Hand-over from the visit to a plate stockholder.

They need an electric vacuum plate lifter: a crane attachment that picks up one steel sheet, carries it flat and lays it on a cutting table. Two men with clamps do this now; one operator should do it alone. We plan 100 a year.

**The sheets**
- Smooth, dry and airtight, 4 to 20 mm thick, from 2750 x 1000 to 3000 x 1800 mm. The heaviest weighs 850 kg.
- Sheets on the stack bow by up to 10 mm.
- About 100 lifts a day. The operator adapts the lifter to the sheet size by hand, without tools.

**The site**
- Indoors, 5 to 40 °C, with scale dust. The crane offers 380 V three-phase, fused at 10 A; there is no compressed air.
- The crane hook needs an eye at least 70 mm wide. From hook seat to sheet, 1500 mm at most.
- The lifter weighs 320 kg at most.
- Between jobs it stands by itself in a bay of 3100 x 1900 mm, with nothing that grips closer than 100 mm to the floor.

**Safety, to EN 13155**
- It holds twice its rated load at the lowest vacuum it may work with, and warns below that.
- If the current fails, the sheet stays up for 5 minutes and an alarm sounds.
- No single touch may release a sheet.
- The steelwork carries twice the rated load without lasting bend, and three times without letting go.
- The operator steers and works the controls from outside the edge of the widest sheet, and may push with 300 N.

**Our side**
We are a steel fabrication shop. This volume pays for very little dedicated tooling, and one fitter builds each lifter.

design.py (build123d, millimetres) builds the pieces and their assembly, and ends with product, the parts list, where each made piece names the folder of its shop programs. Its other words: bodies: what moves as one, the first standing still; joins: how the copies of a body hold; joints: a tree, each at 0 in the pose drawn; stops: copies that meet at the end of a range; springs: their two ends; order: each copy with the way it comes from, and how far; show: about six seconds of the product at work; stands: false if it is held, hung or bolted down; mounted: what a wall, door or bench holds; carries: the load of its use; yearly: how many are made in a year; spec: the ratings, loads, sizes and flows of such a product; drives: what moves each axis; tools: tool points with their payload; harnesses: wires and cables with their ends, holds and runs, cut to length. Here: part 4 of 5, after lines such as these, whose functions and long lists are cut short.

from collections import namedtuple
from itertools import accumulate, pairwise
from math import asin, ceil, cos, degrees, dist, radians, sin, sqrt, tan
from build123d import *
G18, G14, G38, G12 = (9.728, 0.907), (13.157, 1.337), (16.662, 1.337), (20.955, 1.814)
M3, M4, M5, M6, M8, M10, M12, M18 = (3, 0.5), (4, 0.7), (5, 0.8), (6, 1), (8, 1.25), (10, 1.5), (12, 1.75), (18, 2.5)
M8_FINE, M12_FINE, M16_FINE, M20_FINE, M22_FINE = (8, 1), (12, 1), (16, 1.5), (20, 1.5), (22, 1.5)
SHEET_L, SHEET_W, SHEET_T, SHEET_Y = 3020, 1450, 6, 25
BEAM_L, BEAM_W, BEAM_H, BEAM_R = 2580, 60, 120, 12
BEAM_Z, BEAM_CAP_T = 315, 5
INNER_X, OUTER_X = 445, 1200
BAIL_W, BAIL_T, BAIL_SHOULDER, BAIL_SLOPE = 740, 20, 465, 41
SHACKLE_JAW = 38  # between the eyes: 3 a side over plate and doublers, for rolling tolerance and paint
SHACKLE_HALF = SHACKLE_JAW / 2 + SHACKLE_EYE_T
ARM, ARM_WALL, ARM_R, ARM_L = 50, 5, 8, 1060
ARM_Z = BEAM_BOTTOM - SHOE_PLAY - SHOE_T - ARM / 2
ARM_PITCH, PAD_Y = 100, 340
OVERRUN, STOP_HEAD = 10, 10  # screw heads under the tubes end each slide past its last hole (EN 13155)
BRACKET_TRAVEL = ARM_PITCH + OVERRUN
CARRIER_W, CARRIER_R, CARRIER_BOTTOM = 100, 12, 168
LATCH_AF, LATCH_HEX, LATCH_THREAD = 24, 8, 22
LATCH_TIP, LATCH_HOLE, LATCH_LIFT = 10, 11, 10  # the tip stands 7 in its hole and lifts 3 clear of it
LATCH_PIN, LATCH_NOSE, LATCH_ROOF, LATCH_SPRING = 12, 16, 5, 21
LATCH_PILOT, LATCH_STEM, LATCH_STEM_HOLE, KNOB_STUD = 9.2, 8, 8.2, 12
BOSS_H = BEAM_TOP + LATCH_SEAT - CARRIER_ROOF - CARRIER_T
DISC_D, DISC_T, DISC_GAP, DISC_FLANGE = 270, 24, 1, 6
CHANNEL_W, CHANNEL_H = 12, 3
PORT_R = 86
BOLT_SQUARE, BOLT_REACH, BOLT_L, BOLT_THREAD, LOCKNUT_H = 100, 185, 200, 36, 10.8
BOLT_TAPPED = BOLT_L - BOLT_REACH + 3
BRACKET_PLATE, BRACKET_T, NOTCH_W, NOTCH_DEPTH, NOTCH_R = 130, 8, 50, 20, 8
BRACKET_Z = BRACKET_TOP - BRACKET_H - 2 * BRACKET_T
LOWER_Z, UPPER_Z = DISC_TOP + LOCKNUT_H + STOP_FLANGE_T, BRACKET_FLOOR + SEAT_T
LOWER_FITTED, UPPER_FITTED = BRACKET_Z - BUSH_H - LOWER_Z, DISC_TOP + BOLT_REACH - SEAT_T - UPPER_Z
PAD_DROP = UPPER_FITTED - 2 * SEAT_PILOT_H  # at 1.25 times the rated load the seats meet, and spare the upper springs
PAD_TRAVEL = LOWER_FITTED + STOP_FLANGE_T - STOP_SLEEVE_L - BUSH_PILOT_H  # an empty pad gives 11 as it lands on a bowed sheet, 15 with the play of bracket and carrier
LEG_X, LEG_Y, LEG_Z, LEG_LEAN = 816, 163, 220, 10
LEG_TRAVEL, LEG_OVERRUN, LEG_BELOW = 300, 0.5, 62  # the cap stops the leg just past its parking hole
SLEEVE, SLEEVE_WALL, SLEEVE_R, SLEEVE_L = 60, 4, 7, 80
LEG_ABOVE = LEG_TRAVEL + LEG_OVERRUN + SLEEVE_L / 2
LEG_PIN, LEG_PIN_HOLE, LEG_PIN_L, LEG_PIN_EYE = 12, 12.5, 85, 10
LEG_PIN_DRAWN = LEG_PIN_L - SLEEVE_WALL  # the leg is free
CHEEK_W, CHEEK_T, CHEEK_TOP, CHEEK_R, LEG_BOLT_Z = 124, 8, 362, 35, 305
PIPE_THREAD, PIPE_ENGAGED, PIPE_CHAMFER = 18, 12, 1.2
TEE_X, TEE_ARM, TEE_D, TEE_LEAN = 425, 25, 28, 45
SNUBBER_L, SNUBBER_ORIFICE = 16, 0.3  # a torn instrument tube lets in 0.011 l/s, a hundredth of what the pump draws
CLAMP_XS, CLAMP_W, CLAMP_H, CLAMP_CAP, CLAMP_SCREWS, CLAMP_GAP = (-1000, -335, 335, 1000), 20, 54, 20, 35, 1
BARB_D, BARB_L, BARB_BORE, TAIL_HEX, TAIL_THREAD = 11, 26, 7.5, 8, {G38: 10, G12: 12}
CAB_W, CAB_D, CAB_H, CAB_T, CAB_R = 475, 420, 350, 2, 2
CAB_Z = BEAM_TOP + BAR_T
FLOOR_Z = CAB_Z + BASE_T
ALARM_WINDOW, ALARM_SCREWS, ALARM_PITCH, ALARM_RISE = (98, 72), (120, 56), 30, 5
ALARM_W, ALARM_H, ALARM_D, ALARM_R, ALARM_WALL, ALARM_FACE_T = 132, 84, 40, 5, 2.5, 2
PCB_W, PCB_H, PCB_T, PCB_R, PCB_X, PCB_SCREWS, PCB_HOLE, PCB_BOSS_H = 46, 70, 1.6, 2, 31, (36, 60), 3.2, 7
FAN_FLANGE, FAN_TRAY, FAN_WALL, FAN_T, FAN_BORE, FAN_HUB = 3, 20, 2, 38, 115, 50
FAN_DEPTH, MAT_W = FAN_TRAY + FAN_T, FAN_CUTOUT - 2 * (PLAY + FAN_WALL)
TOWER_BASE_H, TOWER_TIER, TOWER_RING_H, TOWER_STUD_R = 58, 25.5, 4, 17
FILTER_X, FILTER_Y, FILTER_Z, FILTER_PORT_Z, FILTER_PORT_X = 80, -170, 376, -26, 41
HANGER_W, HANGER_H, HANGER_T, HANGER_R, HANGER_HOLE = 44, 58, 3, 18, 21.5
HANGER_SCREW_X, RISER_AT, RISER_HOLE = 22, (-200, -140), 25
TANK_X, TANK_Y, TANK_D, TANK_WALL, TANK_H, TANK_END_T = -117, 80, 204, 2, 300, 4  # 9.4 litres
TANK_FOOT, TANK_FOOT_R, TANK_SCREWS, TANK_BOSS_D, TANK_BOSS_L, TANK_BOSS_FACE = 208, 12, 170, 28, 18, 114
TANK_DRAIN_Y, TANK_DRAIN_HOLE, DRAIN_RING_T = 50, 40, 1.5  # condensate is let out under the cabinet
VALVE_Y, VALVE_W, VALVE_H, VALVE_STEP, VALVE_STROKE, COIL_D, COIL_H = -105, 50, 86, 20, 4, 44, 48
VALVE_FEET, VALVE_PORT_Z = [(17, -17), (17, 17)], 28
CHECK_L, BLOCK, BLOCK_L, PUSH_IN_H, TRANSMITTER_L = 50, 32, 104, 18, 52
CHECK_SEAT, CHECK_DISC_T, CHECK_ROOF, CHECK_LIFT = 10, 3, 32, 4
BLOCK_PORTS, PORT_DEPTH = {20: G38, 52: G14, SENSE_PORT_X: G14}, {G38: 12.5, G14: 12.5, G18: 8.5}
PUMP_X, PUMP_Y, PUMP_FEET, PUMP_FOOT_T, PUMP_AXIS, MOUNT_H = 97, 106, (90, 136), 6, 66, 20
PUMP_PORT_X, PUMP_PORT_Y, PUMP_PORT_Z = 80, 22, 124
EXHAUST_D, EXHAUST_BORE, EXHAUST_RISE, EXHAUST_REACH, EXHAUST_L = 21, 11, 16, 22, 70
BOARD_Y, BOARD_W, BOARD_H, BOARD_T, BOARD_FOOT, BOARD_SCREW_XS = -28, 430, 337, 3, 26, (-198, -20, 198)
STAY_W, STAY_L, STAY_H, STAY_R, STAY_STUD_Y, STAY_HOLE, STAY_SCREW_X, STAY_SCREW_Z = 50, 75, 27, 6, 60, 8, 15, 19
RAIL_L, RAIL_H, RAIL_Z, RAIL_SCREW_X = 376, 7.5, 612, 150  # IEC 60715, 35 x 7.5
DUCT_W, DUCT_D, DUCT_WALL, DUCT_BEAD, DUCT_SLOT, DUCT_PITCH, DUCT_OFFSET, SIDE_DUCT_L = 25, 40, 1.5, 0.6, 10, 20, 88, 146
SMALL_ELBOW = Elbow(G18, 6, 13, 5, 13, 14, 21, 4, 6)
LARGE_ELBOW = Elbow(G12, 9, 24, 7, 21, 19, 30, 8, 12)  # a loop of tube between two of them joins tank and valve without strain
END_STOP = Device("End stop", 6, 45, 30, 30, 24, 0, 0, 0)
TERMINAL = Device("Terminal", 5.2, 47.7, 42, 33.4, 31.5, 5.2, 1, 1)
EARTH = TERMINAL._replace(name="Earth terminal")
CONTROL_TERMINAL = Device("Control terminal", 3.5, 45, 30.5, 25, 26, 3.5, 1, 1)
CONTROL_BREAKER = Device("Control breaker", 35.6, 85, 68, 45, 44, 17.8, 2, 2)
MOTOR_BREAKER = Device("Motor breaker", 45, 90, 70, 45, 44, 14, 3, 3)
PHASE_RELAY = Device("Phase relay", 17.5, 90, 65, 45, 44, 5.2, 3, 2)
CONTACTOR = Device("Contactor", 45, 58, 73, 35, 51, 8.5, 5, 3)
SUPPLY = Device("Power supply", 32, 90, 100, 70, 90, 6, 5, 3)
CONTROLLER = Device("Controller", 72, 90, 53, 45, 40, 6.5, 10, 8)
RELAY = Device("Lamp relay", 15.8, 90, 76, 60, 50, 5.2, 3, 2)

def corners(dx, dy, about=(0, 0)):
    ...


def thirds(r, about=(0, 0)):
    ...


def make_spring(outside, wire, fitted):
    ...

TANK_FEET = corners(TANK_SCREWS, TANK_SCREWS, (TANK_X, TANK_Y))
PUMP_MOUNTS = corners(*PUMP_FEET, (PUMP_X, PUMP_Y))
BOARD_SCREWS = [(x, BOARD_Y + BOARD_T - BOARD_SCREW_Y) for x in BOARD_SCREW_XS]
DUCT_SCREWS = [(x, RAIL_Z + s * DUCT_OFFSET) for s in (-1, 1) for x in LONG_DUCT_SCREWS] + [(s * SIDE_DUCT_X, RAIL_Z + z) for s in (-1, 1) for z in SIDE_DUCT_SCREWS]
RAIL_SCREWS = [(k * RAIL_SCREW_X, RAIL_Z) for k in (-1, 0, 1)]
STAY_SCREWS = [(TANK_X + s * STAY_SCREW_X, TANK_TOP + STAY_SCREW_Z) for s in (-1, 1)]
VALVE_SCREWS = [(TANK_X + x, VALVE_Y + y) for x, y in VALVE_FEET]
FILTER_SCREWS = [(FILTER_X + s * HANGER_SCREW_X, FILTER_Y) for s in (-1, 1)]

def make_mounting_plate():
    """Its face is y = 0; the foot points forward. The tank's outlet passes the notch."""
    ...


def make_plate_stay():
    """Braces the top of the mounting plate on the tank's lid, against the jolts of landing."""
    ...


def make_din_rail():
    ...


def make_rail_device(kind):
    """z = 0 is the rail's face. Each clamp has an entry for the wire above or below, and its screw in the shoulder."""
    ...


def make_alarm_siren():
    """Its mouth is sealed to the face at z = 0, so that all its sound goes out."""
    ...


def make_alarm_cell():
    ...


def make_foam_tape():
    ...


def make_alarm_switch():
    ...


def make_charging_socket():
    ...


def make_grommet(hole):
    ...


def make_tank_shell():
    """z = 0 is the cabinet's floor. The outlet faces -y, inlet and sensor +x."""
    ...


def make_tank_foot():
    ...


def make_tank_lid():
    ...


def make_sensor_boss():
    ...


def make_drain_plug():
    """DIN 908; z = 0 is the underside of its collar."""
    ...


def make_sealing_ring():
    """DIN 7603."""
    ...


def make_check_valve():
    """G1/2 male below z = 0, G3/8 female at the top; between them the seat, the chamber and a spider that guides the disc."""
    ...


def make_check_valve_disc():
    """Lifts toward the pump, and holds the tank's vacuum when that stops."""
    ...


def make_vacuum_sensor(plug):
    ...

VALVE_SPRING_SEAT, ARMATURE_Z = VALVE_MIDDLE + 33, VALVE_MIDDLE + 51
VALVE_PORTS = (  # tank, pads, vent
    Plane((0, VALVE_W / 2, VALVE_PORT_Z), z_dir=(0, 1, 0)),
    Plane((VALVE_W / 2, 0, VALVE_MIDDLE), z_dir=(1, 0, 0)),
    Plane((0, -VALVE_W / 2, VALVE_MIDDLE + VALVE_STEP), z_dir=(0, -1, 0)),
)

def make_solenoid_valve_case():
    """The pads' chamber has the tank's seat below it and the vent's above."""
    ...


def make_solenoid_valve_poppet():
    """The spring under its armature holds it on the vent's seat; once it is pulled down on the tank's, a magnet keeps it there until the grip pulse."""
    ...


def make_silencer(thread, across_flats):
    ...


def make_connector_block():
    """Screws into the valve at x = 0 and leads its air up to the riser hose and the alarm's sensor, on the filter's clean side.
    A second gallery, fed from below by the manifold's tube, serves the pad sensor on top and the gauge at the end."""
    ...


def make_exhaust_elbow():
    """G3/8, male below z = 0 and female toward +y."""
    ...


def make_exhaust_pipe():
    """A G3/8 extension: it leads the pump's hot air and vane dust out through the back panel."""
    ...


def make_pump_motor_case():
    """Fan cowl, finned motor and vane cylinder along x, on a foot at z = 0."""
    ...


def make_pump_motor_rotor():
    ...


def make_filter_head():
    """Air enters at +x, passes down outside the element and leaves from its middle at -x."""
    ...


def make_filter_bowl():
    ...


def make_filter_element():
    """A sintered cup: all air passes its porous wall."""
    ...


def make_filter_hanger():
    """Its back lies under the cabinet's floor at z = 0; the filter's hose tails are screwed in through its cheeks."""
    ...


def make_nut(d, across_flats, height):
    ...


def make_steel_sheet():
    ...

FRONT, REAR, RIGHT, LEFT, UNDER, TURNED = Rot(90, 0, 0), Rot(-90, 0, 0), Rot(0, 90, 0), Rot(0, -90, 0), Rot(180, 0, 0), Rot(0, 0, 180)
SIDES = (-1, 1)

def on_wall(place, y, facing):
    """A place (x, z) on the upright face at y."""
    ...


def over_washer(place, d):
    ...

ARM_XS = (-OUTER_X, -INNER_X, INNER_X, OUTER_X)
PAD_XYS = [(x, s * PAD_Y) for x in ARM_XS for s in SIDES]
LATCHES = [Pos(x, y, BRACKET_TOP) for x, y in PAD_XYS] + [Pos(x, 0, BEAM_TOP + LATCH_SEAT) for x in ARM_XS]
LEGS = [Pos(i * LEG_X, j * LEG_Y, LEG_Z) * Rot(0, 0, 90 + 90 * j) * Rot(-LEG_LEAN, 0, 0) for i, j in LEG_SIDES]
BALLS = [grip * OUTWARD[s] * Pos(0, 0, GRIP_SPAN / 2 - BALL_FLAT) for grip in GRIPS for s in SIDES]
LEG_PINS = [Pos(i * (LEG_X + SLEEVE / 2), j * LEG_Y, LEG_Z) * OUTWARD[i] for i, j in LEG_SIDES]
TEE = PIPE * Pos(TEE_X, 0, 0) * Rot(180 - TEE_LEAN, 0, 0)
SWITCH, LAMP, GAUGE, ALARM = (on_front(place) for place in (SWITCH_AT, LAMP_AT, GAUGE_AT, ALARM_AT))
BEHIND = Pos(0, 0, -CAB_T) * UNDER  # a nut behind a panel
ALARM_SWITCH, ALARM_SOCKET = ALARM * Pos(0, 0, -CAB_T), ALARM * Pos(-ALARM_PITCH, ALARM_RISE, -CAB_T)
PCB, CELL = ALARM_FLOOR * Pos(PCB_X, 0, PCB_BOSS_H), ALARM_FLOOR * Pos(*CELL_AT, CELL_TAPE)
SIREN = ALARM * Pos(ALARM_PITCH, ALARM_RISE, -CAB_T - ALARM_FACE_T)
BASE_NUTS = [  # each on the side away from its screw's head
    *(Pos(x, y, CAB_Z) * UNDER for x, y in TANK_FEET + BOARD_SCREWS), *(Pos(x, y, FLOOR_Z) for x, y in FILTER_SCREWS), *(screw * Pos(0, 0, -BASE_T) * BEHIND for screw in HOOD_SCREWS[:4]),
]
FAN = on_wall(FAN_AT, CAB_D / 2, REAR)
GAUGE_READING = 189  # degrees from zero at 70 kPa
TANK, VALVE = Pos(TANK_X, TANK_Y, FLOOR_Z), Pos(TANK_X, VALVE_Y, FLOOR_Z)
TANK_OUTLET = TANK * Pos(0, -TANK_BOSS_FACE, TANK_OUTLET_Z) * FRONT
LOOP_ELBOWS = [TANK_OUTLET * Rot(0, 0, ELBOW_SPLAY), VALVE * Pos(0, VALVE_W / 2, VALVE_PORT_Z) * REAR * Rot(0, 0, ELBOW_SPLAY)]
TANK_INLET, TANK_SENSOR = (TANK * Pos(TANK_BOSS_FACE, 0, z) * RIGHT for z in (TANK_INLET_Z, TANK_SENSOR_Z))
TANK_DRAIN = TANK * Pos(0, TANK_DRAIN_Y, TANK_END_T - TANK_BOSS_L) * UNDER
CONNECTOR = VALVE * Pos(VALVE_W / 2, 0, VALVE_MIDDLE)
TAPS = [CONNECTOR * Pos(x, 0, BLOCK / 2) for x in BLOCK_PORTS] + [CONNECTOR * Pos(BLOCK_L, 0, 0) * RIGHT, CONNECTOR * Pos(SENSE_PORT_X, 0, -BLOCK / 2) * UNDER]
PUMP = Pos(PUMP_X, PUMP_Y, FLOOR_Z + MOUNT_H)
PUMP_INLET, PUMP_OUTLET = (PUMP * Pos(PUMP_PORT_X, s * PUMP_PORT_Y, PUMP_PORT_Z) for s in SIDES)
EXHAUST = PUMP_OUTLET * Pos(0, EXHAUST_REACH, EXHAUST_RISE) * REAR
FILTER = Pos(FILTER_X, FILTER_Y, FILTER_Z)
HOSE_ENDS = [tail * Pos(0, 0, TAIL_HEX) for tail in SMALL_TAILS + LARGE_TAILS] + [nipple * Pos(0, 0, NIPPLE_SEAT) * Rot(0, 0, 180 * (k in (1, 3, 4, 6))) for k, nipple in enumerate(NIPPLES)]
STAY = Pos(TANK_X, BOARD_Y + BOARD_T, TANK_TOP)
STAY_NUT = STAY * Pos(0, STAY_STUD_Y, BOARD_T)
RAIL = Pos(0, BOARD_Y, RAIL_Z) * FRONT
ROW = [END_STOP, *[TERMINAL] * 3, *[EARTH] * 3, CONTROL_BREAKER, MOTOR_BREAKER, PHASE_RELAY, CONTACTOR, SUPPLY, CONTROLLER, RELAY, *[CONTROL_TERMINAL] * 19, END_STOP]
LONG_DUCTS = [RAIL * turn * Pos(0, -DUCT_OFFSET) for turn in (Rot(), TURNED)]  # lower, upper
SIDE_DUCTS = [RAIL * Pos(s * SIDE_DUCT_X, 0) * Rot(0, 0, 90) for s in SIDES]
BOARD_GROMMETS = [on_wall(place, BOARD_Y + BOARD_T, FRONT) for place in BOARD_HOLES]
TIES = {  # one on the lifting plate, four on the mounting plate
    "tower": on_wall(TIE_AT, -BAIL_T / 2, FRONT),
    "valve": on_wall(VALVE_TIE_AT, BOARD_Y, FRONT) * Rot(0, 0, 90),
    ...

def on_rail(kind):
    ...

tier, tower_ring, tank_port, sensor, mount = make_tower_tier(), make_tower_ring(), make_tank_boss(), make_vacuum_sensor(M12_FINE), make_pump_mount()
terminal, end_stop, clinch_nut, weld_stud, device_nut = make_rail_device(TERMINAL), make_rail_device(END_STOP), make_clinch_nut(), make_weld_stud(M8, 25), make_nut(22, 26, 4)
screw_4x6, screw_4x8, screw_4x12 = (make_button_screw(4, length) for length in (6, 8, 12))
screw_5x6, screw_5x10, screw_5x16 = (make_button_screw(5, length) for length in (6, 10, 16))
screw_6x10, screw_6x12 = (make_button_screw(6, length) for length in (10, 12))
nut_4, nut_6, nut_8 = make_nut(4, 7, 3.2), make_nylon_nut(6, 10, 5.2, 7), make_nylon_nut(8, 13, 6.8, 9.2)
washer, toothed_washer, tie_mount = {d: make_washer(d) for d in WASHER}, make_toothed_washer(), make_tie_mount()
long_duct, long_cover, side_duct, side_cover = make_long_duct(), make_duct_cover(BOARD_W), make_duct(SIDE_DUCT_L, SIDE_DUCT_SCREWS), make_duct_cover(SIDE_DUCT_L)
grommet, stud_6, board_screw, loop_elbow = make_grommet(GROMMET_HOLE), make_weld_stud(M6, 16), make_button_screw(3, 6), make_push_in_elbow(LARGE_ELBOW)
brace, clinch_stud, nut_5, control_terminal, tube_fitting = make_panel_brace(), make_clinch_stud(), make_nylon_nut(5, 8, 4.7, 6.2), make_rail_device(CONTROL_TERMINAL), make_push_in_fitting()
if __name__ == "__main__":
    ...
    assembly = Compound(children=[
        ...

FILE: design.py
        *[PCB * Pos(x, y, PCB_T) * board_screw for x, y in corners(*PCB_SCREWS)],  # Board screw
        SIREN * make_alarm_siren(),  # Alarm siren-1
        CELL * make_alarm_cell(),  # Alarm cell-1
        CELL * make_foam_tape(),  # Foam tape-1
        *[ALARM * Pos(x, y, 0) * screw_4x12 for x, y in corners(*ALARM_SCREWS)],  # Alarm screw

        ALARM_SWITCH * make_alarm_switch(),  # Alarm switch-1
        ALARM_SWITCH * BEHIND * make_nut(12, 14, 2.5),  # Alarm switch nut-1
        ALARM_SOCKET * make_charging_socket(),  # Charging socket-1
        ALARM_SOCKET * BEHIND * make_nut(8, 10, 2),  # Charging socket nut-1

        TANK * make_tank_shell(),  # Tank shell-1
        TANK * make_tank_foot(),  # Tank foot-1
        TANK * Pos(0, 0, TANK_END_T + TANK_H) * make_tank_lid(),  # Tank lid-1
        *[place * tank_port for place in (TANK_OUTLET, TANK_INLET, TANK_DRAIN)],  # Tank boss
        TANK_DRAIN * make_sealing_ring(),  # Sealing ring-1
        TANK_DRAIN * Pos(0, 0, DRAIN_RING_T) * make_drain_plug(),  # Drain plug-1
        TANK_SENSOR * make_sensor_boss(),  # Sensor boss-1
        *[Pos(x, y, FLOOR_Z + TANK_END_T) * screw_6x12 for x, y in TANK_FEET],  # Tank screw
        TANK_INLET * make_check_valve(),  # Check valve-1
        TANK_INLET * make_check_valve_disc(),  # Check valve disc-1
        TANK_INLET * Pos(0, 0, CHECK_SEAT + CHECK_DISC_T) * make_spring(5.6, 0.3, CHECK_ROOF - CHECK_SEAT - CHECK_DISC_T),  # Check valve spring-1
        *[place * sensor for place in (TANK_SENSOR, TAPS[2])],  # Vacuum sensor
        TAPS[1] * make_vacuum_sensor(M8_FINE),  # Alarm sensor-1
        *[place * loop_elbow for place in LOOP_ELBOWS],  # Loop elbow
        VALVE * make_solenoid_valve_case(),  # Solenoid valve case-1
        VALVE * make_solenoid_valve_poppet(),  # Solenoid valve poppet-1
        VALVE * Pos(0, 0, VALVE_SPRING_SEAT) * make_spring(9, 0.9, ARMATURE_Z - VALVE_SPRING_SEAT),  # Solenoid valve spring-1
        *[Pos(x, y, CAB_Z) * UNDER * screw_6x12 for x, y in VALVE_SCREWS],  # Valve screw
        VALVE * VALVE_PORTS[2].location * make_silencer(G12, 24),  # Vent silencer-1
        CONNECTOR * make_connector_block(),  # Connector block-1
        *[place * tube_fitting for place in TAPS[3:]],  # Tube fitting
        PUMP * make_pump_motor_case(),  # Pump motor case-1
        PUMP * make_pump_motor_rotor(),  # Pump motor rotor-1
        PUMP_OUTLET * make_exhaust_elbow(),  # Exhaust elbow-1
        EXHAUST * make_exhaust_pipe(),  # Exhaust pipe-1
        EXHAUST * Pos(0, 0, EXHAUST_L) * make_silencer(G38, 19),  # Pump silencer-1
        *[Pos(x, y, FLOOR_Z) * mount for x, y in PUMP_MOUNTS],  # Pump mount
        *[Pos(x, y, FLOOR_Z + MOUNT_H + PUMP_FOOT_T) * screw_6x12 for x, y in PUMP_MOUNTS],  # Pump screw
        *[Pos(x, y, CAB_Z) * UNDER * washer[6] for x, y in PUMP_MOUNTS],  # Washer M6
        *[over_washer(Pos(x, y, CAB_Z) * UNDER, 6) * nut_6 for x, y in PUMP_MOUNTS],  # Nut M6
        FILTER * make_filter_head(),  # Filter head-1
        FILTER * make_filter_bowl(),  # Filter bowl-1
        FILTER * make_filter_element(),  # Filter element-1
        Pos(FILTER_X, FILTER_Y, CAB_Z) * make_filter_hanger(),  # Filter hanger-1
        *[Pos(x, y, CAB_Z - HANGER_T) * UNDER * screw_6x10 for x, y in FILTER_SCREWS],  # Filter screw
        Pos(*RISER_AT, CAB_Z) * make_grommet(RISER_HOLE),  # Hose grommet-1

        Pos(0, BOARD_Y, FLOOR_Z) * make_mounting_plate(),  # Mounting plate-1
        *[Pos(x, y, FLOOR_Z + BOARD_T) * screw_6x10 for x, y in BOARD_SCREWS],  # Plate screw
        STAY * make_plate_stay(),  # Plate stay-1
        *[on_wall(place, BOARD_Y + 2 * BOARD_T, REAR) * screw_5x6 for place in STAY_SCREWS],  # Stay screw
        STAY * Pos(0, STAY_STUD_Y) * stud_6,  # Tank stud-1
        STAY_NUT * washer[6],  # Stay washer-1
        over_washer(STAY_NUT, 6) * nut_6,  # Stay nut-1
        RAIL * make_din_rail(),  # DIN rail-1
        *[on_wall(place, BOARD_Y - 1, FRONT) * screw_5x6 for place in RAIL_SCREWS],  # Rail screw
        *[place * end_stop for place in on_rail(END_STOP)],  # End stop
        *[place * terminal for place in on_rail(TERMINAL)],  # Terminal
        *[place * terminal for place in on_rail(EARTH)],  # Earth terminal
        *[place * control_terminal for place in on_rail(CONTROL_TERMINAL)],  # Control terminal
        on_rail(PHASE_RELAY)[0] * make_rail_device(PHASE_RELAY),  # Phase relay-1
        on_rail(MOTOR_BREAKER)[0] * make_rail_device(MOTOR_BREAKER),  # Motor breaker-1
        on_rail(CONTACTOR)[0] * make_rail_device(CONTACTOR),  # Contactor-1
        on_rail(CONTROL_BREAKER)[0] * make_rail_device(CONTROL_BREAKER),  # Control breaker-1
        on_rail(SUPPLY)[0] * make_rail_device(SUPPLY),  # Power supply-1
        on_rail(CONTROLLER)[0] * make_rail_device(CONTROLLER),  # Controller-1
        on_rail(RELAY)[0] * make_rail_device(RELAY),  # Lamp relay-1
        *[place * grommet for place in BOARD_GROMMETS],  # Grommet
        *[place * long_duct for place in LONG_DUCTS],  # Long duct
        *[place * long_cover for place in LONG_DUCTS],  # Long duct cover
        *[place * side_duct for place in SIDE_DUCTS],  # Side duct
        *[place * side_cover for place in SIDE_DUCTS],  # Side duct cover
        *[on_wall(place, BOARD_Y - DUCT_WALL, FRONT) * screw_4x6 for place in DUCT_SCREWS],  # Duct screw

        Pos(0, SHEET_Y, 0) * make_steel_sheet(),  # Steel sheet-1
    ])


# ---------------------------------------------------------------- The product

X, Y, Z = Vector(1, 0, 0), Vector(0, 1, 0), Vector(0, 0, 1)
ORANGE, BLACK, ZINC = "#f5a01e paint", "#141414 paint", "zinc steel"
S235, S355, DC01, STAINLESS, FREE_CUTTING = "mild steel S235", "structural steel S355", "steel DC01", "stainless steel 304", "free-cutting steel 11SMnPb30"


def at(place, x=0, y=0, z=0):
    return [round(v, 3) for v in (place * Pos(x, y, z)).position]


def way(place, x=0, y=0, z=1):
    return (place * Pos(x, y, z)).position - place.position


def some(name, count, group=1):
    """The names of a piece's copies in the group-th run of count."""
    return [f"{name}-{(group - 1) * count + k}" for k in range(1, count + 1)]


def male(thread, start, end):
    start, end = (p if isinstance(p, (tuple, list)) else (0, 0, p) for p in (start, end))
    return {"male": True, "d": thread[0], "pitch": thread[1], "from": start, "to": end}


def female(thread, start, end):
    return {**male(thread, start, end), "male": False}


def made(material, finish, *names, **more):
    return {name: {"folder": name.lower().replace(" ", "_"), "material": material, "finish": finish, **more} for name in names}


def standard(size, *names):
    return {name: {"bought": size, "finish": ZINC} for name in names}


def unit(sold_as, material, finish, grams, *threads, **more):
    return {"bought": sold_as, "material": material, "finish": finish, "grams": grams, **({"threads": threads} if threads else {}), **more}


def put(copies, side=None, travel=40, **more):
    step = {"put": [copies] if isinstance(copies, str) else copies, **more}
    return step if side is None else {**step, "from": side, "travel": travel}


def group(name, *steps):
    return {"group": name, "steps": steps}


SHACKLE_UNIT, PIN_UNIT = "wide bow shackle with screw pin, 16 mm, jaw 38, WLL 2 t", "detent pin 12 x 60 with ring handle, zinc plated"
BUTTON_UNIT, TOWER_UNIT = "push button 22 mm, momentary, 1 NO + 1 NC, 24 V 5 A", "light tower 54 mm, 4 LED segments and buzzer, 24 V 4 W"
SWITCH_UNIT, LAMP_UNIT = "rotary cam switch 16 A 400 V, 0-1, 3-pole, with detent, for a 22 mm hole", "signal lamp 22 mm, LED, 24 V, green, tabs 2.8"
GAUGE_UNIT, FILTER_UNIT = "panel vacuum gauge 63 with front flange, -1 to 0 bar, push-in 6", "vacuum filter G1/2, clear bowl, 80 micron element"
PUMP_UNIT = "dry vane vacuum pump with motor, 4.1 m3/h, 150 mbar, 380 V three-phase 180 W, 2800 rpm"
VALVE_UNIT = "vacuum solenoid valve 3/2, G1/2, direct acting, impulse type with magnetic latch, two windings 24 V DC 10 W, lead with suppressors"
FAN_UNIT, FLOOR_GLAND_UNIT = "filter fan for a cut-out of 124, IP54, with G3 mat and louvre, brushless motor 24 V 5.5 W, 55 m3/h, 2700 rpm, with leads", "cable gland M20 x 1.5 with insert for two cables of 6 mm, nylon"
GLAND_UNIT, ALARM_SWITCH_UNIT, SOCKET_UNIT = "cable gland M16 x 1.5, cable 4.5 to 10 mm, nylon", "push switch 12 mm, latching, lit red, 2 A", "DC panel socket 5.5 x 2.1, 5 V 1 A"
CLIP_UNIT, CHECK_UNIT = "P-clip 9 mm, band 12 wide, rubber-lined steel, M5", "vacuum check valve G1/2 male to G3/8 female"
SWITCHGEAR = ("PA6-GF30 V0", "light grey plastic")

pieces = {
    **made(S355, ORANGE, "Beam", "Lifting plate", "Eye doubler", "Crossarm", "Carrier hood", "Leg cross tube", "Beam spacer", "Left handle tube", "Right handle tube", "Handle stud"),
    **made(S235, ORANGE, "Beam cap", "Cabinet bar", "Carrier shoe", "Leg saddle", "Leg cheek", "Leg sleeve", "Pipe plug", "Pipe nipple", "Pipe boss", "Pipe clamp base", "Pipe clamp cap",
           "Long pipe", "Short pipe", "Pod", "Pod end", "Pod guard", "Pod lid"),
    **made(S235, ORANGE, "Carrier boss", threads=[female(M20_FINE, 0, BOSS_H)]),
    **made(S235, ZINC, "Bracket cap", threads=[female(M20_FINE, 0, BRACKET_T)]),
    **made(S235, ZINC, "Bracket plate", "Bracket tube", "Leg foot", "Leg plug", "Leg cap", "Grip bar"),
    **made(S355, ZINC, "Leg tube"),
    **made(FREE_CUTTING, ZINC, "Latch body", threads=[male(M20_FINE, -3, -LATCH_THREAD)]),
    **made(FREE_CUTTING, ZINC, "Spring seat", "Stop sleeve"),
    **made("steel C45", ZINC, "Latch pin"),
    **made("spring steel", ZINC, "Latch spring", "Upper spring", "Lower spring"),
    **made("brass C360", "nickel", "Guide bush"),
    **made("aluminium 6061-T6", "aluminium", "Pad disc", threads=[female(G38, (PORT_R, 0, DISC_T), (PORT_R, 0, CHANNEL_H)),
                                                                  *(female(M12, (x, y, DISC_T), (x, y, DISC_T - BOLT_TAPPED)) for x, y in corners(BOLT_SQUARE, BOLT_SQUARE))]),
    **made("aluminium 6061-T6", "aluminium", "Connector block", threads=[male(G12, (-3, 0, 0), (-PIPE_ENGAGED, 0, 0))]),
    **made("aluminium 5052-H32", "aluminium", "Alarm face", "Rating plate"),
    **made("ABS", "white plastic", "Warning plate", "Notice plate", "Switch legend plate", "Lamp legend plate"),
    **made("FR4", "green plastic", "Alarm board"),
    **made("rubber NBR", "black rubber", "Pad seal"),
    **made(DC01, BLACK, "Cabinet base", "Cabinet hood", "Front panel", "Back panel"),
    **made(S355, BLACK, "Tower bracket"),
    **made("galvanised steel DX51D", ZINC, "Mounting plate", "Plate stay", "Panel brace"),
    **made(STAINLESS, "stainless steel", "Tank shell", "Tank foot", "Tank lid", "Filter hanger"),
    **made(STAINLESS, "stainless steel", "Tank boss", threads=[female(G12, 0, -TANK_BOSS_L)]),
    **made(STAINLESS, "stainless steel", "Sensor boss", threads=[female(G14, 0, -TANK_BOSS_L)]),

    # Threads without a nylon ring, locknut or toothed washer get threadlocker, the knobs and the shackle's pin too; pipe threads get sealant
    **standard("ISO4762 M20x110", "Leg frame bolt"),
    **standard("ISO4017 M10x30", "Grip screw"), **standard("ISO4762 M6x50", "Clamp screw"), **standard("ISO4762 M6x10", "Arm stop screw", "Beam stop screw"),
    **standard("ISO7380 M4x6", "Pod screw", "Duct screw"), **standard("ISO7380 M4x8", "Gauge screw"), **standard("ISO7380 M4x12", "Alarm screw", "Fan screw", "Pod clip screw"),
    **standard("ISO7380 M5x6", "Stay screw", "Rail screw"), **standard("ISO7380 M5x10", "Clip screw"), **standard("ISO7380 M5x16", "Tower screw"),
    **standard("ISO7380 M6x10", "Hood screw", "Panel screw", "Plate screw", "Filter screw"), **standard("ISO7380 M6x12", "Tank screw", "Pump screw", "Valve screw"),
    **standard("ISO4032 M12", "Locknut"), **standard("CLINCH M6", "Clinch nut", "Base clinch nut"), **standard("ISO7380 M3x6", "Board screw"),
    **standard("ISO7089 M6", "Earth washer", "Stay washer"), **standard("ISO7040 M6", "Earth nut", "Stay nut"), **standard("ISO4032 M4", "Gauge nut", "Fan nut", "Pod clip nut", "Nut M4"),
    **standard("STUD M5x15", "Brace stud"), **standard("ISO7040 M5", "Brace nut"),
    **{f"Nut M{d}": {"bought": f"ISO7040 M{d}", "finish": ZINC} for d in (6, 8, 20)},
    **{f"Washer M{d}": {"bought": f"ISO7089 M{d}", "finish": ZINC} for d in (6, 8, 10, 20)},
    "Guide bolt": unit("hexagon bolt M12 x 200 with plain shank, ISO 4014, class 8.8, zinc plated", "bolt steel 23MnB4", ZINC, 194, male(M12, BOLT_THREAD - BOLT_L, -BOLT_L)),
    "Nut M18": unit("hexagon nut M18 with nylon insert, high type, class 8", ZINC, ZINC, 52, female(M18, 0, 15.8)),
    "Washer M18": unit("plain washer 19 x 34 x 3", ZINC, ZINC, 15),
    "Shim ring": unit("shim ring 20 x 28 x 1, steel, DIN 988", "steel strip, cold rolled", "steel", 2.4),
    "Hood washer": unit("toothed lock washer 6.4 x 11 x 0.7, DIN 6797 A, zinc plated", "spring steel", ZINC, 0.3),
    "Weld stud": unit("weld stud M8 x 25, ISO 13918 PT, steel 4.8, copper plated", S235, "copper plated steel", 8, male(M8, 2, 25)),
    "Earth stud": unit("weld stud M6 x 16, ISO 13918 PT, steel 4.8, copper plated", S235, "copper plated steel", 3, male(M6, 2, 16)),
    "Tank stud": unit("weld stud M6 x 16, ISO 13918 PT, stainless A2", STAINLESS, "stainless steel", 3, male(M6, 2, 16)),

    "Shackle bow": unit(SHACKLE_UNIT, "alloy steel 42CrMo4", ZINC, 620, female(M18, (0, SHACKLE_JAW / 2, 0), (0, SHACKLE_HALF, 0))),
    "Shackle pin": unit(SHACKLE_UNIT, "alloy steel 42CrMo4", ZINC, 190, male(M18, -SHACKLE_JAW / 2, -SHACKLE_HALF)),
    "Master link": unit("oblong master link 20 x 190 x 82, grade 8, WLL 4.25 t", "alloy steel 42CrMo4", ORANGE, 1320),
    "Arm plug": unit("tube end plug for tube 50 x 50 x 5", "polyethylene", "white plastic", 16),
    "Latch knob": unit("star knob 40 with brass bush M6", "PA6-GF30", "black plastic", 21, female(M6, 0, KNOB_STUD + 2)),
    "Grip ball": unit("steel ball knob 25, M8, DIN 319", ZINC, ZINC, 57, female(M8, 0, KNOB_STUD + 2)),
    "Leg pin": unit(PIN_UNIT, "steel C45", ZINC, 104),
    "Leg pin ring": unit(PIN_UNIT, S235, ZINC, 32),
    "Tee": unit("pipe tee G1/2, female, stainless", STAINLESS, "stainless steel", 120, female(G12, TEE_ARM, TEE_ARM - 13), *(female(G12, (s * TEE_ARM, 0, 0), (s * (TEE_ARM - 13), 0, 0)) for s in SIDES)),
    "Hose tail": unit("hose barb fitting G3/8 with thread sealant, hose 10 mm, nickel-plated brass", "brass", "nickel", 40, male(G38, 0, -TAIL_THREAD[G38])),
    "Feed tail": unit("hose barb fitting G1/2 with thread sealant, hose 10 mm, nickel-plated brass", "brass", "nickel", 62, male(G12, 0, -TAIL_THREAD[G12])),
    "Hose end": unit("clear wire-reinforced PVC hose, 10 bore", "soft PVC", "#d9d6d4 plastic", 4),
    "Hose clip": unit("worm-drive hose clip 12-20, DIN 3017", STAINLESS, "stainless steel", 12),
    "Button body": unit(BUTTON_UNIT, STAINLESS, "chrome", 35, male(M22_FINE, 0, -16)),
    "Button nut": unit(BUTTON_UNIT, "brass", "nickel", 6, female(M22_FINE, 0, 4)),
    "Green button": unit(BUTTON_UNIT, "PC", "#19b07a plastic", 3),
    "Red button": unit(BUTTON_UNIT, "PC", "#e8382e plastic", 3),
    "Tower base": unit(TOWER_UNIT, "PC", "black plastic", 110, *(male(M4, (x, y, 0), (x, y, -10)) for x, y in thirds(-TOWER_STUD_R))),
    "Tower white tier": unit(TOWER_UNIT, "PC", "#d8d6cf plastic", 30),
    "Tower green tier": unit(TOWER_UNIT, "PC", "#19c08a plastic", 30),
    "Tower red tier": unit(TOWER_UNIT, "PC", "#b81c14 plastic", 30),
    "Tower ring": unit(TOWER_UNIT, "PC", "black plastic", 8),
    "Tower cap": unit(TOWER_UNIT, "PC", "light grey plastic", 10),
    "Tie mount": unit("self-adhesive cable tie mount 28 x 28", "PA6", "white plastic", 2),
    "Mains clip": unit(CLIP_UNIT, ZINC, ZINC, 5),
    "Mains clip liner": unit(CLIP_UNIT, "rubber", "black rubber", 1),
    "Pod clip": unit("P-clip 6 mm, band 10 wide, nylon, M4", "PA6", "black plastic", 0.7, flexible=True),
    "Floor gland": unit(FLOOR_GLAND_UNIT, "PA6", "black plastic", 11, male(M20_FINE, 0, -8)),
    "Floor gland nut": unit(FLOOR_GLAND_UNIT, "PA6", "black plastic", 1.6, female(M20_FINE, 0, 5)),
    "Fan frame": unit(FAN_UNIT, "PBT-GF30", "black plastic", 260),
    "Fan rotor": unit(FAN_UNIT, "PBT-GF30", "black plastic", 120),
    "Fan filter mat": unit(FAN_UNIT, "polyester felt", "white plastic", 4),
    "Fan louvre": unit(FAN_UNIT, "ABS V0", "black plastic", 150),
    "Cable gland": unit(GLAND_UNIT, "PA6", "black plastic", 7, male(M16_FINE, 0, -8)),
    "Gland nut": unit(GLAND_UNIT, "PA6", "black plastic", 1.3, female(M16_FINE, 0, 5)),
    "Grommet": unit("push-in cable grommet, hole 20, bore 15, groove 3", "rubber", "black rubber", 2),
    "Hose grommet": unit("push-in cable grommet, hole 25, bore 20, groove 3", "rubber", "black rubber", 2),
    "Handle grommet": unit("push-in cable grommet, hole 16, bore 12, groove 3", "rubber", "black rubber", 1),
    "Main switch bezel": unit(SWITCH_UNIT, "ABS", "chrome", 18, male(M22_FINE, 0, -12)),
    "Main switch body": unit(SWITCH_UNIT, "PA6-GF30 V0", "black plastic", 110, female(M22_FINE, -CAB_T, -CAB_T - 12)),
    "Main switch knob": unit(SWITCH_UNIT, "ABS", "chrome", 22),
    "Power lamp body": unit(LAMP_UNIT, "PA6", "black plastic", 14, male(M22_FINE, 0, -27)),
    "Power lamp lens": unit(LAMP_UNIT, "PC", "#19d9a0 plastic", 4),
    "Power lamp nut": unit(LAMP_UNIT, "PA6", "black plastic", 2, female(M22_FINE, 0, 4)),
    "Gauge case": unit(GAUGE_UNIT, STAINLESS, "stainless steel", 170),
    "Gauge dial": unit(GAUGE_UNIT, "aluminium", "white paint", 8),
    "Gauge hand": unit(GAUGE_UNIT, "aluminium", "black paint", 0.2),
    "Gauge window": unit(GAUGE_UNIT, "PC", "clear", 7),
    "Alarm case": unit("instrument box 132 x 84 x 40 with M4 and M3 inserts", "ABS V0", "black plastic", 85, *(female(M4, (x, y, 0), (x, y, -10)) for x, y in corners(*ALARM_SCREWS)),
                       *(female(M3, (x, y, ALARM_WALL + PCB_BOSS_H - ALARM_D), (x, y, ALARM_WALL - ALARM_D)) for x, y in corners(*PCB_SCREWS, (PCB_X, 0)))),
    "Alarm sensor": unit("vacuum sensor G1/4, -1 to 0 bar, 2.7 to 5.5 V 2 mA, ratiometric 10 to 90 %, M8 plug", STAINLESS, "stainless steel", 60, male(G14, 0, -12)),
    "Alarm siren": unit("piezo siren 32 x 14 with two leads, 3 to 5 V, 0.25 A, 100 dB at 1 m", "ABS", "black plastic", 12),
    "Alarm cell": unit("lithium pouch cell 103450, 3.7 V, 2 Ah, with protection board, 10k NTC thermistor and three leads", "cell in aluminium foil", "aluminium", 35),
    "Foam tape": unit("double-sided foam tape 25 x 1", "foam", "white plastic", 0.3),
    "Alarm switch": unit(ALARM_SWITCH_UNIT, "PC", "#c83040 plastic", 6, male(M12_FINE, 0, -12)),
    "Alarm switch nut": unit(ALARM_SWITCH_UNIT, "brass", "nickel", 1, female(M12_FINE, 0, 2.5)),
    "Charging socket": unit(SOCKET_UNIT, "PA6", "black plastic", 3, male(M8_FINE, 0, -8)),
    "Charging socket nut": unit(SOCKET_UNIT, "brass", "nickel", 0.6, female(M8_FINE, 0, 2)),
    "Drain plug": unit("screw plug DIN908 G1/2, brass, hexagon socket 10", "brass", "brass", 50, male(G12, -3, -14)),
    "Sealing ring": unit("flat sealing ring DIN 7603 21 x 26 x 1.5, copper, for G 1/2", "copper, annealed", "copper", 2.4),
    "Check valve": unit(CHECK_UNIT, "brass", "brass", 160, male(G12, 0, -PIPE_ENGAGED), female(G38, CHECK_L, CHECK_L - 13)),
    "Check valve disc": unit(CHECK_UNIT, "acetal (POM)", "white plastic", 1),
    "Check valve spring": unit(CHECK_UNIT, "stainless spring steel 301", "stainless steel", 0.1),
    "Vacuum sensor": unit("vacuum sensor G1/4, 0 to -1 bar, 24 V, live zero 1-10 V rising with the vacuum, M12 plug", STAINLESS, "stainless steel", 64, male(G14, 0, -12)),
    "Loop elbow": unit("push-in elbow G1/2, 12 mm tube, swivelling", "brass", "nickel", 61, male(G12, 0, -LARGE_ELBOW.stud)),
    "Solenoid valve case": unit(VALVE_UNIT, "aluminium", "dark grey paint", 780, *(female(G12, at(port.location), at(port.location, z=-13)) for port in VALVE_PORTS),
                                *(female(M6, (x, y, 0), (x, y, 10)) for x, y in VALVE_FEET)),
    "Solenoid valve poppet": unit(VALVE_UNIT, "stainless steel 430", "stainless steel", 45),
    "Solenoid valve spring": unit(VALVE_UNIT, "stainless spring steel 301", "stainless steel", 1),
    "Vent silencer": unit("sintered silencer G1/2", "brass", "brass", 45, male(G12, 0, -TAIL_THREAD[G12])),
    "Pump silencer": unit("sintered silencer G3/8", "brass", "brass", 28, male(G38, 0, -TAIL_THREAD[G38])),
    "Exhaust elbow": unit("street elbow G3/8, male to female, nickel-plated brass", "brass", "nickel", 65, male(G38, 0, -TAIL_THREAD[G38]),
                          female(G38, (0, EXHAUST_REACH, EXHAUST_RISE), (0, EXHAUST_REACH - TAIL_THREAD[G38] - 2, EXHAUST_RISE))),
    "Exhaust pipe": unit("pipe extension G3/8 x 70, male to female, nickel-plated brass", "brass", "nickel", 150, male(G38, 0, -TAIL_THREAD[G38]), female(G38, EXHAUST_L, EXHAUST_L - TAIL_THREAD[G38] - 2)),
    "Tube elbow": unit("push-in elbow G1/8, 6 mm tube, swivelling", "brass", "nickel", 22, male(G18, 0, -SMALL_ELBOW.stud)),
    "Tube fitting": unit("push-in pneumatic fitting G1/8, 6 mm tube, straight", "brass", "nickel", 12, male(G18, 0, -6)),
    "Snubber": unit("gauge snubber G1/8, male to female, sintered disc and 0.3 mm orifice", "brass", "nickel", 17, male(G18, 0, -7), female(G18, SNUBBER_L, SNUBBER_L - PORT_DEPTH[G18])),
    "Pump motor case": unit(PUMP_UNIT, "aluminium", "grey paint", 5200, *(female(G38, (PUMP_PORT_X, s * PUMP_PORT_Y, PUMP_PORT_Z), (PUMP_PORT_X, s * PUMP_PORT_Y, PUMP_PORT_Z - 13)) for s in SIDES)),
    "Pump motor rotor": unit(PUMP_UNIT, "steel", "steel", 1800),
    "Pump mount": unit("rubber buffer mount 20 x 20 M6, stud 18 mm and tapped hole", "rubber NR", "black rubber", 20, male(M6, 0, -18), female(M6, MOUNT_H, MOUNT_H - 7)),
    "Filter head": unit(FILTER_UNIT, "PA6-GF30", "black plastic", 150, *(female(G12, (s * FILTER_PORT_X, 0, FILTER_PORT_Z), (s * (FILTER_PORT_X - 13), 0, FILTER_PORT_Z)) for s in SIDES)),
    "Filter bowl": unit(FILTER_UNIT, "PC", "clear", 80),
    "Filter element": unit(FILTER_UNIT, "HDPE", "white plastic", 20),
    "DIN rail": unit("top-hat rail 35 x 7.5, cut to length", ZINC, ZINC, 135),
    "End stop": unit("end stop clip for 35 mm rail", *SWITCHGEAR, 9),
    "Terminal": unit("feed-through screw terminal block for 35 mm rail, 2.5 mm2, 24 A 500 V", *SWITCHGEAR, 7.3),
    "Control terminal": unit("feed-through push-in terminal block for 35 mm rail, 1.5 mm2, 17 A 500 V", *SWITCHGEAR, 3.5),
    "Earth terminal": unit("earth terminal block for 35 mm rail, 2.5 mm2, bonded to the rail", SWITCHGEAR[0], "#8fbf26 plastic", 10),
    "Long duct": unit("slotted wiring duct 25 x 40, 430 long", "PVC", "grey plastic", 65),
    "Side duct": unit("slotted wiring duct 25 x 40, 146 long", "PVC", "grey plastic", 24),
    "Long duct cover": unit("cover for wiring duct 25, 430 long", "PVC", "grey plastic", 28),
    "Side duct cover": unit("cover for wiring duct 25, 146 long", "PVC", "grey plastic", 10),
    "Motor breaker": unit("motor circuit breaker 3-pole 0.4-0.63 A 400 V", *SWITCHGEAR, 260),
    "Phase relay": unit("phase sequence and phase loss relay for 35 mm rail, 3 x 208 to 480 V, contact 5 A", *SWITCHGEAR, 80),
    "Contactor": unit("motor contactor for 35 mm rail, 3-pole 6 A 400 V, coil 24 V DC 3 W with suppressor", *SWITCHGEAR, 130),
    "Control breaker": unit("circuit breaker 2-pole C2 400 V", *SWITCHGEAR, 140),
    "Power supply": unit("rail power supply, 380 V two-phase in, 24 V 2.5 A 60 W", *SWITCHGEAR, 430),
    "Controller": unit("PLC logic relay, 8 in (2 of them 0-10 V, 12 bits), 4 relay out, 72 wide, 24 V", *SWITCHGEAR, 240),
    "Lamp relay": unit("coupling relay for 35 mm rail, 1 changeover 8 A, coil 24 V DC with suppressor", *SWITCHGEAR, 60),
    "Steel sheet": unit("hot-rolled steel plate 3020 x 1450 x 6", S235, "#454545 paint", 206000, prop=True),
}

bodies, joins, joints, stops, springs, order = {"frame": ["Beam-1"]}, [], [], [], [], []


def join(how, first, *others):
    joins.extend([first, other, how] for other in others)


def moving(name, kind, on, copies, origin, axis, **more):
    """A body, and the joint of the same name on which it moves."""
    bodies[name] = copies
    joints.append({"name": name, "type": kind, "on": on, "moves": name, "at": origin, "axis": axis, **more})


def stop(joint, value, *between):
    stops.append({"joint": joint, "at": value, "between": between})


def fit_latch(n, on):
    name, place = f"latch {n}", LATCHES[n - 1]
    body, pin, knob, spring = (f"Latch {part}-{n}" for part in ("body", "pin", "knob", "spring"))
    moving(name, "slide", on, [pin, knob], at(place), Z, range=[0, LATCH_LIFT])
    bodies[on].append(spring)
    stop(name, 0, knob, body)
    stop(name, LATCH_LIFT, pin, body)
    springs.append({"copy": spring, "from": [name, at(place, z=LATCH_ROOF - LATCH_SPRING)], "to": [on, at(place, z=LATCH_ROOF)]})
    order.extend([group(name, put(body), put(spring, -Z), put(pin, -Z, 60), put(knob, Z)), put("@" + name, Z)])


def hoses_on(*numbers, approach=()):
    """Steps that push these hose ends on their tails and clip them."""
    return [put(f"Hose {part}-{n}", path=[way(HOSE_ENDS[n - 1], z=BARB_L + 2), *approach]) for n in numbers for part in ("end", "clip")]


# Frame
# Seams in plain steel are MAG, with fillets of 10 round the lifting plate's feet; all beads are left off
join("weld", "Beam-1", "Lifting plate-1", *some("Beam cap", 2), *some("Beam spacer", 2), *some("Cabinet bar", 2), "Earth stud-6")
join("weld", "Lifting plate-1", *some("Eye doubler", 2))
order += [put("Beam-1"), put(some("Beam spacer", 2), Y, 2 * BEAM_W), put("Beam cap-1", -X), put("Beam cap-2", X), put(some("Cabinet bar", 2), Z),
          put("Lifting plate-1", Z), put("Eye doubler-1", -Y), put("Eye doubler-2", Y), put("Earth stud-6", Y), put("Earth washer-6", Y)]

# Crossarms: the inner ones run between the lifting plate and a leg frame, the outer ones between a pipe clamp and a stop screw
for n in (2, 3, 1, 4):
    x, name = ARM_XS[n - 1], f"arm {n}"
    out, off = X * (x / abs(x)), (BEAM_L + CARRIER_W) / 2 + BEAM_CAP_T - abs(x)
    tube, roof, floor, seat_boss = (f"{part}-{n}" for part in ("Crossarm", "Carrier hood", "Carrier shoe", "Carrier boss"))
    if n in (1, 4):
        ends = [CLAMP_XS[-1] + (CLAMP_W + CARRIER_W) / 2 - OUTER_X, OVERRUN]
        stop(name, ends[0], roof, f"Pipe clamp base-{n}")
        stop(name, ends[1], floor, f"Beam stop screw-{1 + n // 4}")
    else:
        ends = [(BAIL_W + CARRIER_W) / 2 - INNER_X, LEG_X - (CHEEK_W + CARRIER_W) / 2 - INNER_X]
        stop(name, ends[0], roof, "Lifting plate-1")
        stop(name, ends[1], roof, f"Leg cheek-{2 * n - 3}")
    moving(name, "slide", "frame", [tube, roof, floor, seat_boss, f"Latch body-{8 + n}", *some("Arm plug", 2, n), *some("Arm stop screw", 4, n)], [x, 0, BEAM_Z], out,
           range=ends, after={f"latch {8 + n}": LATCH_LIFT}, holds_by=[f"Latch pin-{8 + n}", "Beam-1"])
    join("weld", roof, seat_boss, floor, tube)
    order += [group(name, put(roof), put(seat_boss, Z), put(floor, X, CARRIER_W), put(tube, Y, ARM_L / 2 + 60)), put("@" + name, out, off + 10)]
    fit_latch(8 + n, name)

# Manifold
long_nipples, short_nipples = some("Pipe nipple", 4), some("Pipe nipple", 4, 2)
join("weld", "Long pipe-1", "Pipe plug-1", "Pipe boss-1", *long_nipples)
join("weld", "Short pipe-1", "Pipe plug-2", *short_nipples)
order += [
    group("long pipe", put("Long pipe-1"), put("Pipe plug-1", -X), put(long_nipples, Z), put("Pipe boss-1", -Y)),
    group("short pipe", put("Short pipe-1"), put("Pipe plug-2", X), put(short_nipples, Z)),
    group("manifold", put("Tee-1"), put("@long pipe", -X), put("@short pipe", X), put("Feed tail-1", way(TEE)), put("Snubber-1", -Y), put("Tube elbow-1", -Y)),
    put(some("Pipe clamp base", 4), -Y), put("@manifold", -Y, 80),
    put(some("Pipe clamp cap", 4), -Y), put(some("Clamp screw", 8), -Y, 70),
]

# Parking legs
for n, s in enumerate(SIDES, 1):
    tube, seat_plate, cheeks, sleeves = f"Leg cross tube-{n}", f"Leg saddle-{n}", some("Leg cheek", 2, n), some("Leg sleeve", 2, n)
    join("weld", tube, seat_plate, *sleeves)
    join("weld", seat_plate, *cheeks)
    order += [group(f"leg frame {n}", put(tube), put(seat_plate, Z), put(cheeks, Z), put(sleeves[0], -Y), put(sleeves[1], Y)), put(f"@leg frame {n}", -Z, 120)]
order += [put(some("Shim ring", 4), Z, BEAM_H), put(some("Washer M20", 2), -Y), put(some("Leg frame bolt", 2), -Y, 120), put(some("Washer M20", 2, 2), Y), put(some("Nut M20", 2), Y)]
for n, (place, pin_place) in enumerate(zip(LEGS, LEG_PINS), 1):
    name, pin, up = f"leg {n}", f"leg pin {n}", way(place)
    tube, sole, insert, top, bar = (f"{part}-{n}" for part in ("Leg tube", "Leg foot", "Leg plug", "Leg cap", "Grip bar"))
    knobs, washers, screws, pin_parts = some("Grip ball", 2, n), some("Washer M10", 2, n), some("Grip screw", 2, n), [f"Leg pin-{n}", f"Leg pin ring-{n}"]
    moving(pin, "slide", "frame", pin_parts[:1], at(pin_place), way(pin_place), range=[0, LEG_PIN_L + 5], comes_out=True)
    moving(f"leg ring {n}", "hinge", pin, pin_parts[1:], at(pin_place, z=LEG_PIN_EYE), Y, slack=True)
    stop(pin, 0, pin_parts[0], f"Leg sleeve-{n}")
    moving(name, "slide", "frame", [tube, sole, insert, top, bar, *knobs, *washers, *screws], at(place), -up,
           range=[SLEEVE_L / 2 - LEG_BELOW, LEG_TRAVEL + LEG_OVERRUN], after={pin: LEG_PIN_DRAWN}, holds_by=[pin_parts[0], tube])
    stop(name, SLEEVE_L / 2 - LEG_BELOW, sole, f"Leg sleeve-{n}")
    stop(name, LEG_TRAVEL + LEG_OVERRUN, top, f"Leg sleeve-{n}")
    join("weld", tube, sole, insert)
    join("weld", top, bar)
    order += [group(name, put(tube), put(sole, -up), put(insert, up)), put("@" + name, -up, LEG_ABOVE + SLEEVE_L),
              group(f"grip {n}", put(top), put(bar, way(place, 0, -1, 0)), *(put(knob, way(BALLS[2 * n - 2 + k])) for k, knob in enumerate(knobs))), put(f"@grip {n}", up),
              put(washers, up), put(screws, up), put(pin_parts, way(pin_place), LEG_PIN_L + 5)]

# Pad units: the bracket slides on its arm, and the pad floats under it between two sets of springs
for n, (x, y) in enumerate(PAD_XYS, 1):
    arm, name, pad, out = (n + 1) // 2, f"bracket {n}", f"pad {n}", Y * (y / PAD_Y)
    plate, tube, top = (f"Bracket {part}-{n}" for part in ("plate", "tube", "cap"))
    bushes, bolts, nuts, sleeves, lower, upper = (some(part, 4, n) for part in ("Guide bush", "Guide bolt", "Locknut", "Stop sleeve", "Lower spring", "Upper spring"))
    low_seats, top_seats = some("Spring seat", 4, n), some("Spring seat", 4, 8 + n)
    ends = [-BRACKET_TRAVEL, BRACKET_TRAVEL]
    moving(name, "slide", f"arm {arm}", [plate, tube, top, *bushes, *low_seats, *lower, *upper, f"Latch body-{n}"], [x, y, ARM_Z], out,
           range=ends, after={f"latch {n}": LATCH_LIFT}, holds_by=[f"Latch pin-{n}", f"Crossarm-{arm}"])
    moving(pad, "slide", name, [*(f"{part}-{n}" for part in ("Pad disc", "Pad seal", "Hose tail", "Hose end", "Hose clip")), *bolts, *nuts, *sleeves, *top_seats], [x, y, BRACKET_Z], Z,
           range=[-PAD_DROP, PAD_TRAVEL], holds_by="load")  # it also tilts 1.5 degrees in the play of its bushes
    stop(pad, -PAD_DROP, top_seats[0], low_seats[0])
    stop(pad, PAD_TRAVEL, sleeves[0], bushes[0])
    for value, screw in zip(ends, some("Arm stop screw", 2, n)):
        stop(name, value, tube, screw)
    for below, above, (bx, by) in zip(lower, upper, corners(BOLT_SQUARE, BOLT_SQUARE, (x, y))):
        springs.append({"copy": below, "from": [pad, [bx, by, LOWER_Z]], "to": [name, [bx, by, LOWER_Z + LOWER_FITTED]]})
        springs.append({"copy": above, "from": [name, [bx, by, UPPER_Z]], "to": [pad, [bx, by, UPPER_Z + UPPER_FITTED]]})
    join("weld", tube, plate, top)
    join("press", plate, *bushes)
    order += [group(name, put(plate), put(tube, Z), put(top, Z), put(bushes, -Z)),
              group(pad, put(f"Pad disc-{n}"), put(f"Pad seal-{n}", -Z), put(f"Hose tail-{n}", Z), put(nuts, Z), put(sleeves, Z), put(lower, Z, 70), put("@" + name, Z),
                    put(low_seats, Z, 120), put(upper, Z, 120), put(top_seats, Z, 70), put(bolts, Z, BOLT_L + 60)),  # each bolt is set to a height gauge, and its locknut tightened from the side
              put("@" + pad, out, 280)]
    fit_latch(n, name)
    join("press", f"Crossarm-{arm}", f"Arm plug-{n}")
    order.append(put(f"Arm plug-{n}", out))
order.append(put(some("Arm stop screw", 16) + some("Beam stop screw", 2), -Z))

# Cabinet
moving("pump", "hinge", "frame", ["Pump motor rotor-1"], at(PUMP, z=PUMP_AXIS), X)
moving("fan", "hinge", "frame", ["Fan rotor-1"], at(FAN, z=FAN_T / 2 - FAN_DEPTH), Y)
moving("valve", "slide", "frame", ["Solenoid valve poppet-1"], at(VALVE, z=VALVE_H), -Z, range=[0, VALVE_STROKE])
moving("check valve", "slide", "frame", ["Check valve disc-1"], at(TANK_INLET, z=CHECK_ROOF), X, range=[0, CHECK_LIFT], holds_by="load")
moving("main switch", "hinge", "frame", ["Main switch knob-1"], at(SWITCH), -Y, range=[0, 90], holds_by=["Main switch knob-1", "Main switch body-1"])
moving("gauge", "hinge", "frame", ["Gauge hand-1"], at(GAUGE), -Y, range=[-GAUGE_READING, 270 - GAUGE_READING], holds_by="load")
for value in (0, VALVE_STROKE):
    stop("valve", value, "Solenoid valve poppet-1", "Solenoid valve case-1")
for value in (0, CHECK_LIFT):
    stop("check valve", value, "Check valve disc-1", "Check valve-1")
springs += [
    {"copy": "Solenoid valve spring-1", "from": ["frame", at(VALVE, z=VALVE_SPRING_SEAT)], "to": ["valve", at(VALVE, z=ARMATURE_Z)]},
    {"copy": "Check valve spring-1", "from": ["frame", at(TANK_INLET, z=CHECK_ROOF)], "to": ["check valve", at(TANK_INLET, z=CHECK_SEAT + CHECK_DISC_T)]},
]
row = [f"{device.name}-{ROW[:k + 1].count(device)}" for k, device in enumerate(ROW)]
mounts = dict(zip(TIES, some("Tie mount", len(TIES))))
front_mounts = [mounts[key] for key in ("valve", "feed")]
rear_mounts = [mounts[key] for key in ("motor", "fan")]
base_nuts = some("Base clinch nut", len(BASE_NUTS))
signs = [f"{name} plate-1" for name in ("Rating", "Warning", "Notice", "Switch legend", "Lamp legend")]
ducts, duct_covers = some("Long duct", 2) + some("Side duct", 2), some("Long duct cover", 2) + some("Side duct cover", 2)
join("weld", "Tank shell-1", "Tank foot-1", "Tank lid-1", "Sensor boss-1", *some("Tank boss", 2))  # TIG
join("weld", "Tank foot-1", "Tank boss-3")
join("weld", "Cabinet base-1", *some("Weld stud", 4), *some("Earth stud", 2), "Earth stud-5")  # stud welds, masked from the paint
join("weld", "Tank lid-1", "Tank stud-1")
join("weld", "Front panel-1", "Earth stud-3")
join("weld", "Back panel-1", "Earth stud-4")
join("glue", "Front panel-1", *signs)
join("press", "Cabinet base-1", *base_nuts, *some("Brace stud", 2))
join("press", "Front panel-1", *some("Clinch nut", 3), *some("Brace stud", 2, 2))
join("press", "Back panel-1", *some("Clinch nut", 3, 2), *some("Clinch nut", 2, 4))
join("clamp", "DIN rail-1", *some("End stop", 2))
join("glue", "Mounting plate-1", *front_mounts, *rear_mounts)
join("glue", "Alarm face-1", "Alarm siren-1")
join("glue", "Foam tape-1", "Alarm case-1", "Alarm cell-1")
for duct, cover in zip(ducts, duct_covers):
    join("snap", duct, cover)
order += [
    group("tank", put("Tank shell-1"), put("Tank boss-1", -Y), put(["Tank boss-2", "Sensor boss-1"], X), put("Tank foot-1", -Z), put("Tank boss-3", -Z), put("Tank lid-1", Z),
          put("Tank stud-1", Z), put("Sealing ring-1", -Z), put("Drain plug-1", -Z), put("Vacuum sensor-1", X),
          put(["Check valve-1", "Check valve disc-1", "Check valve spring-1"], X), put("Hose tail-10", X)),
    group("valve", put(["Solenoid valve case-1", "Solenoid valve poppet-1", "Solenoid valve spring-1"]), put("Connector block-1", X), put("Vent silencer-1", -Y), put("Loop elbow-2", Y),
          put("Hose tail-9", Z), put("Alarm sensor-1", Z), put("Vacuum sensor-2", Z), put("Tube fitting-1", X), put("Tube fitting-2", -Z)),
    group("switchgear", put("Mounting plate-1"), put("DIN rail-1", -Y), put(some("Rail screw", 3), -Y), *(put(device, X, RAIL_L + 40) for device in row),
          put(ducts + some("Grommet", 4)[1:] + front_mounts, -Y), put(some("Duct screw", len(DUCT_SCREWS)), -Y, 50), put(rear_mounts, Y)),
    group("alarm face", put("Alarm face-1"), put(["Alarm switch-1", "Charging socket-1"], -Y), put(["Alarm switch nut-1", "Charging socket nut-1"], Y), put("Alarm siren-1", Y)),
    group("alarm", put("Alarm case-1"), put("Alarm board-1", -Y, 60), put(some("Board screw", 4), -Y), put("Foam tape-1", -Y), put("Alarm cell-1", -Y), put("@alarm face", -Y)),
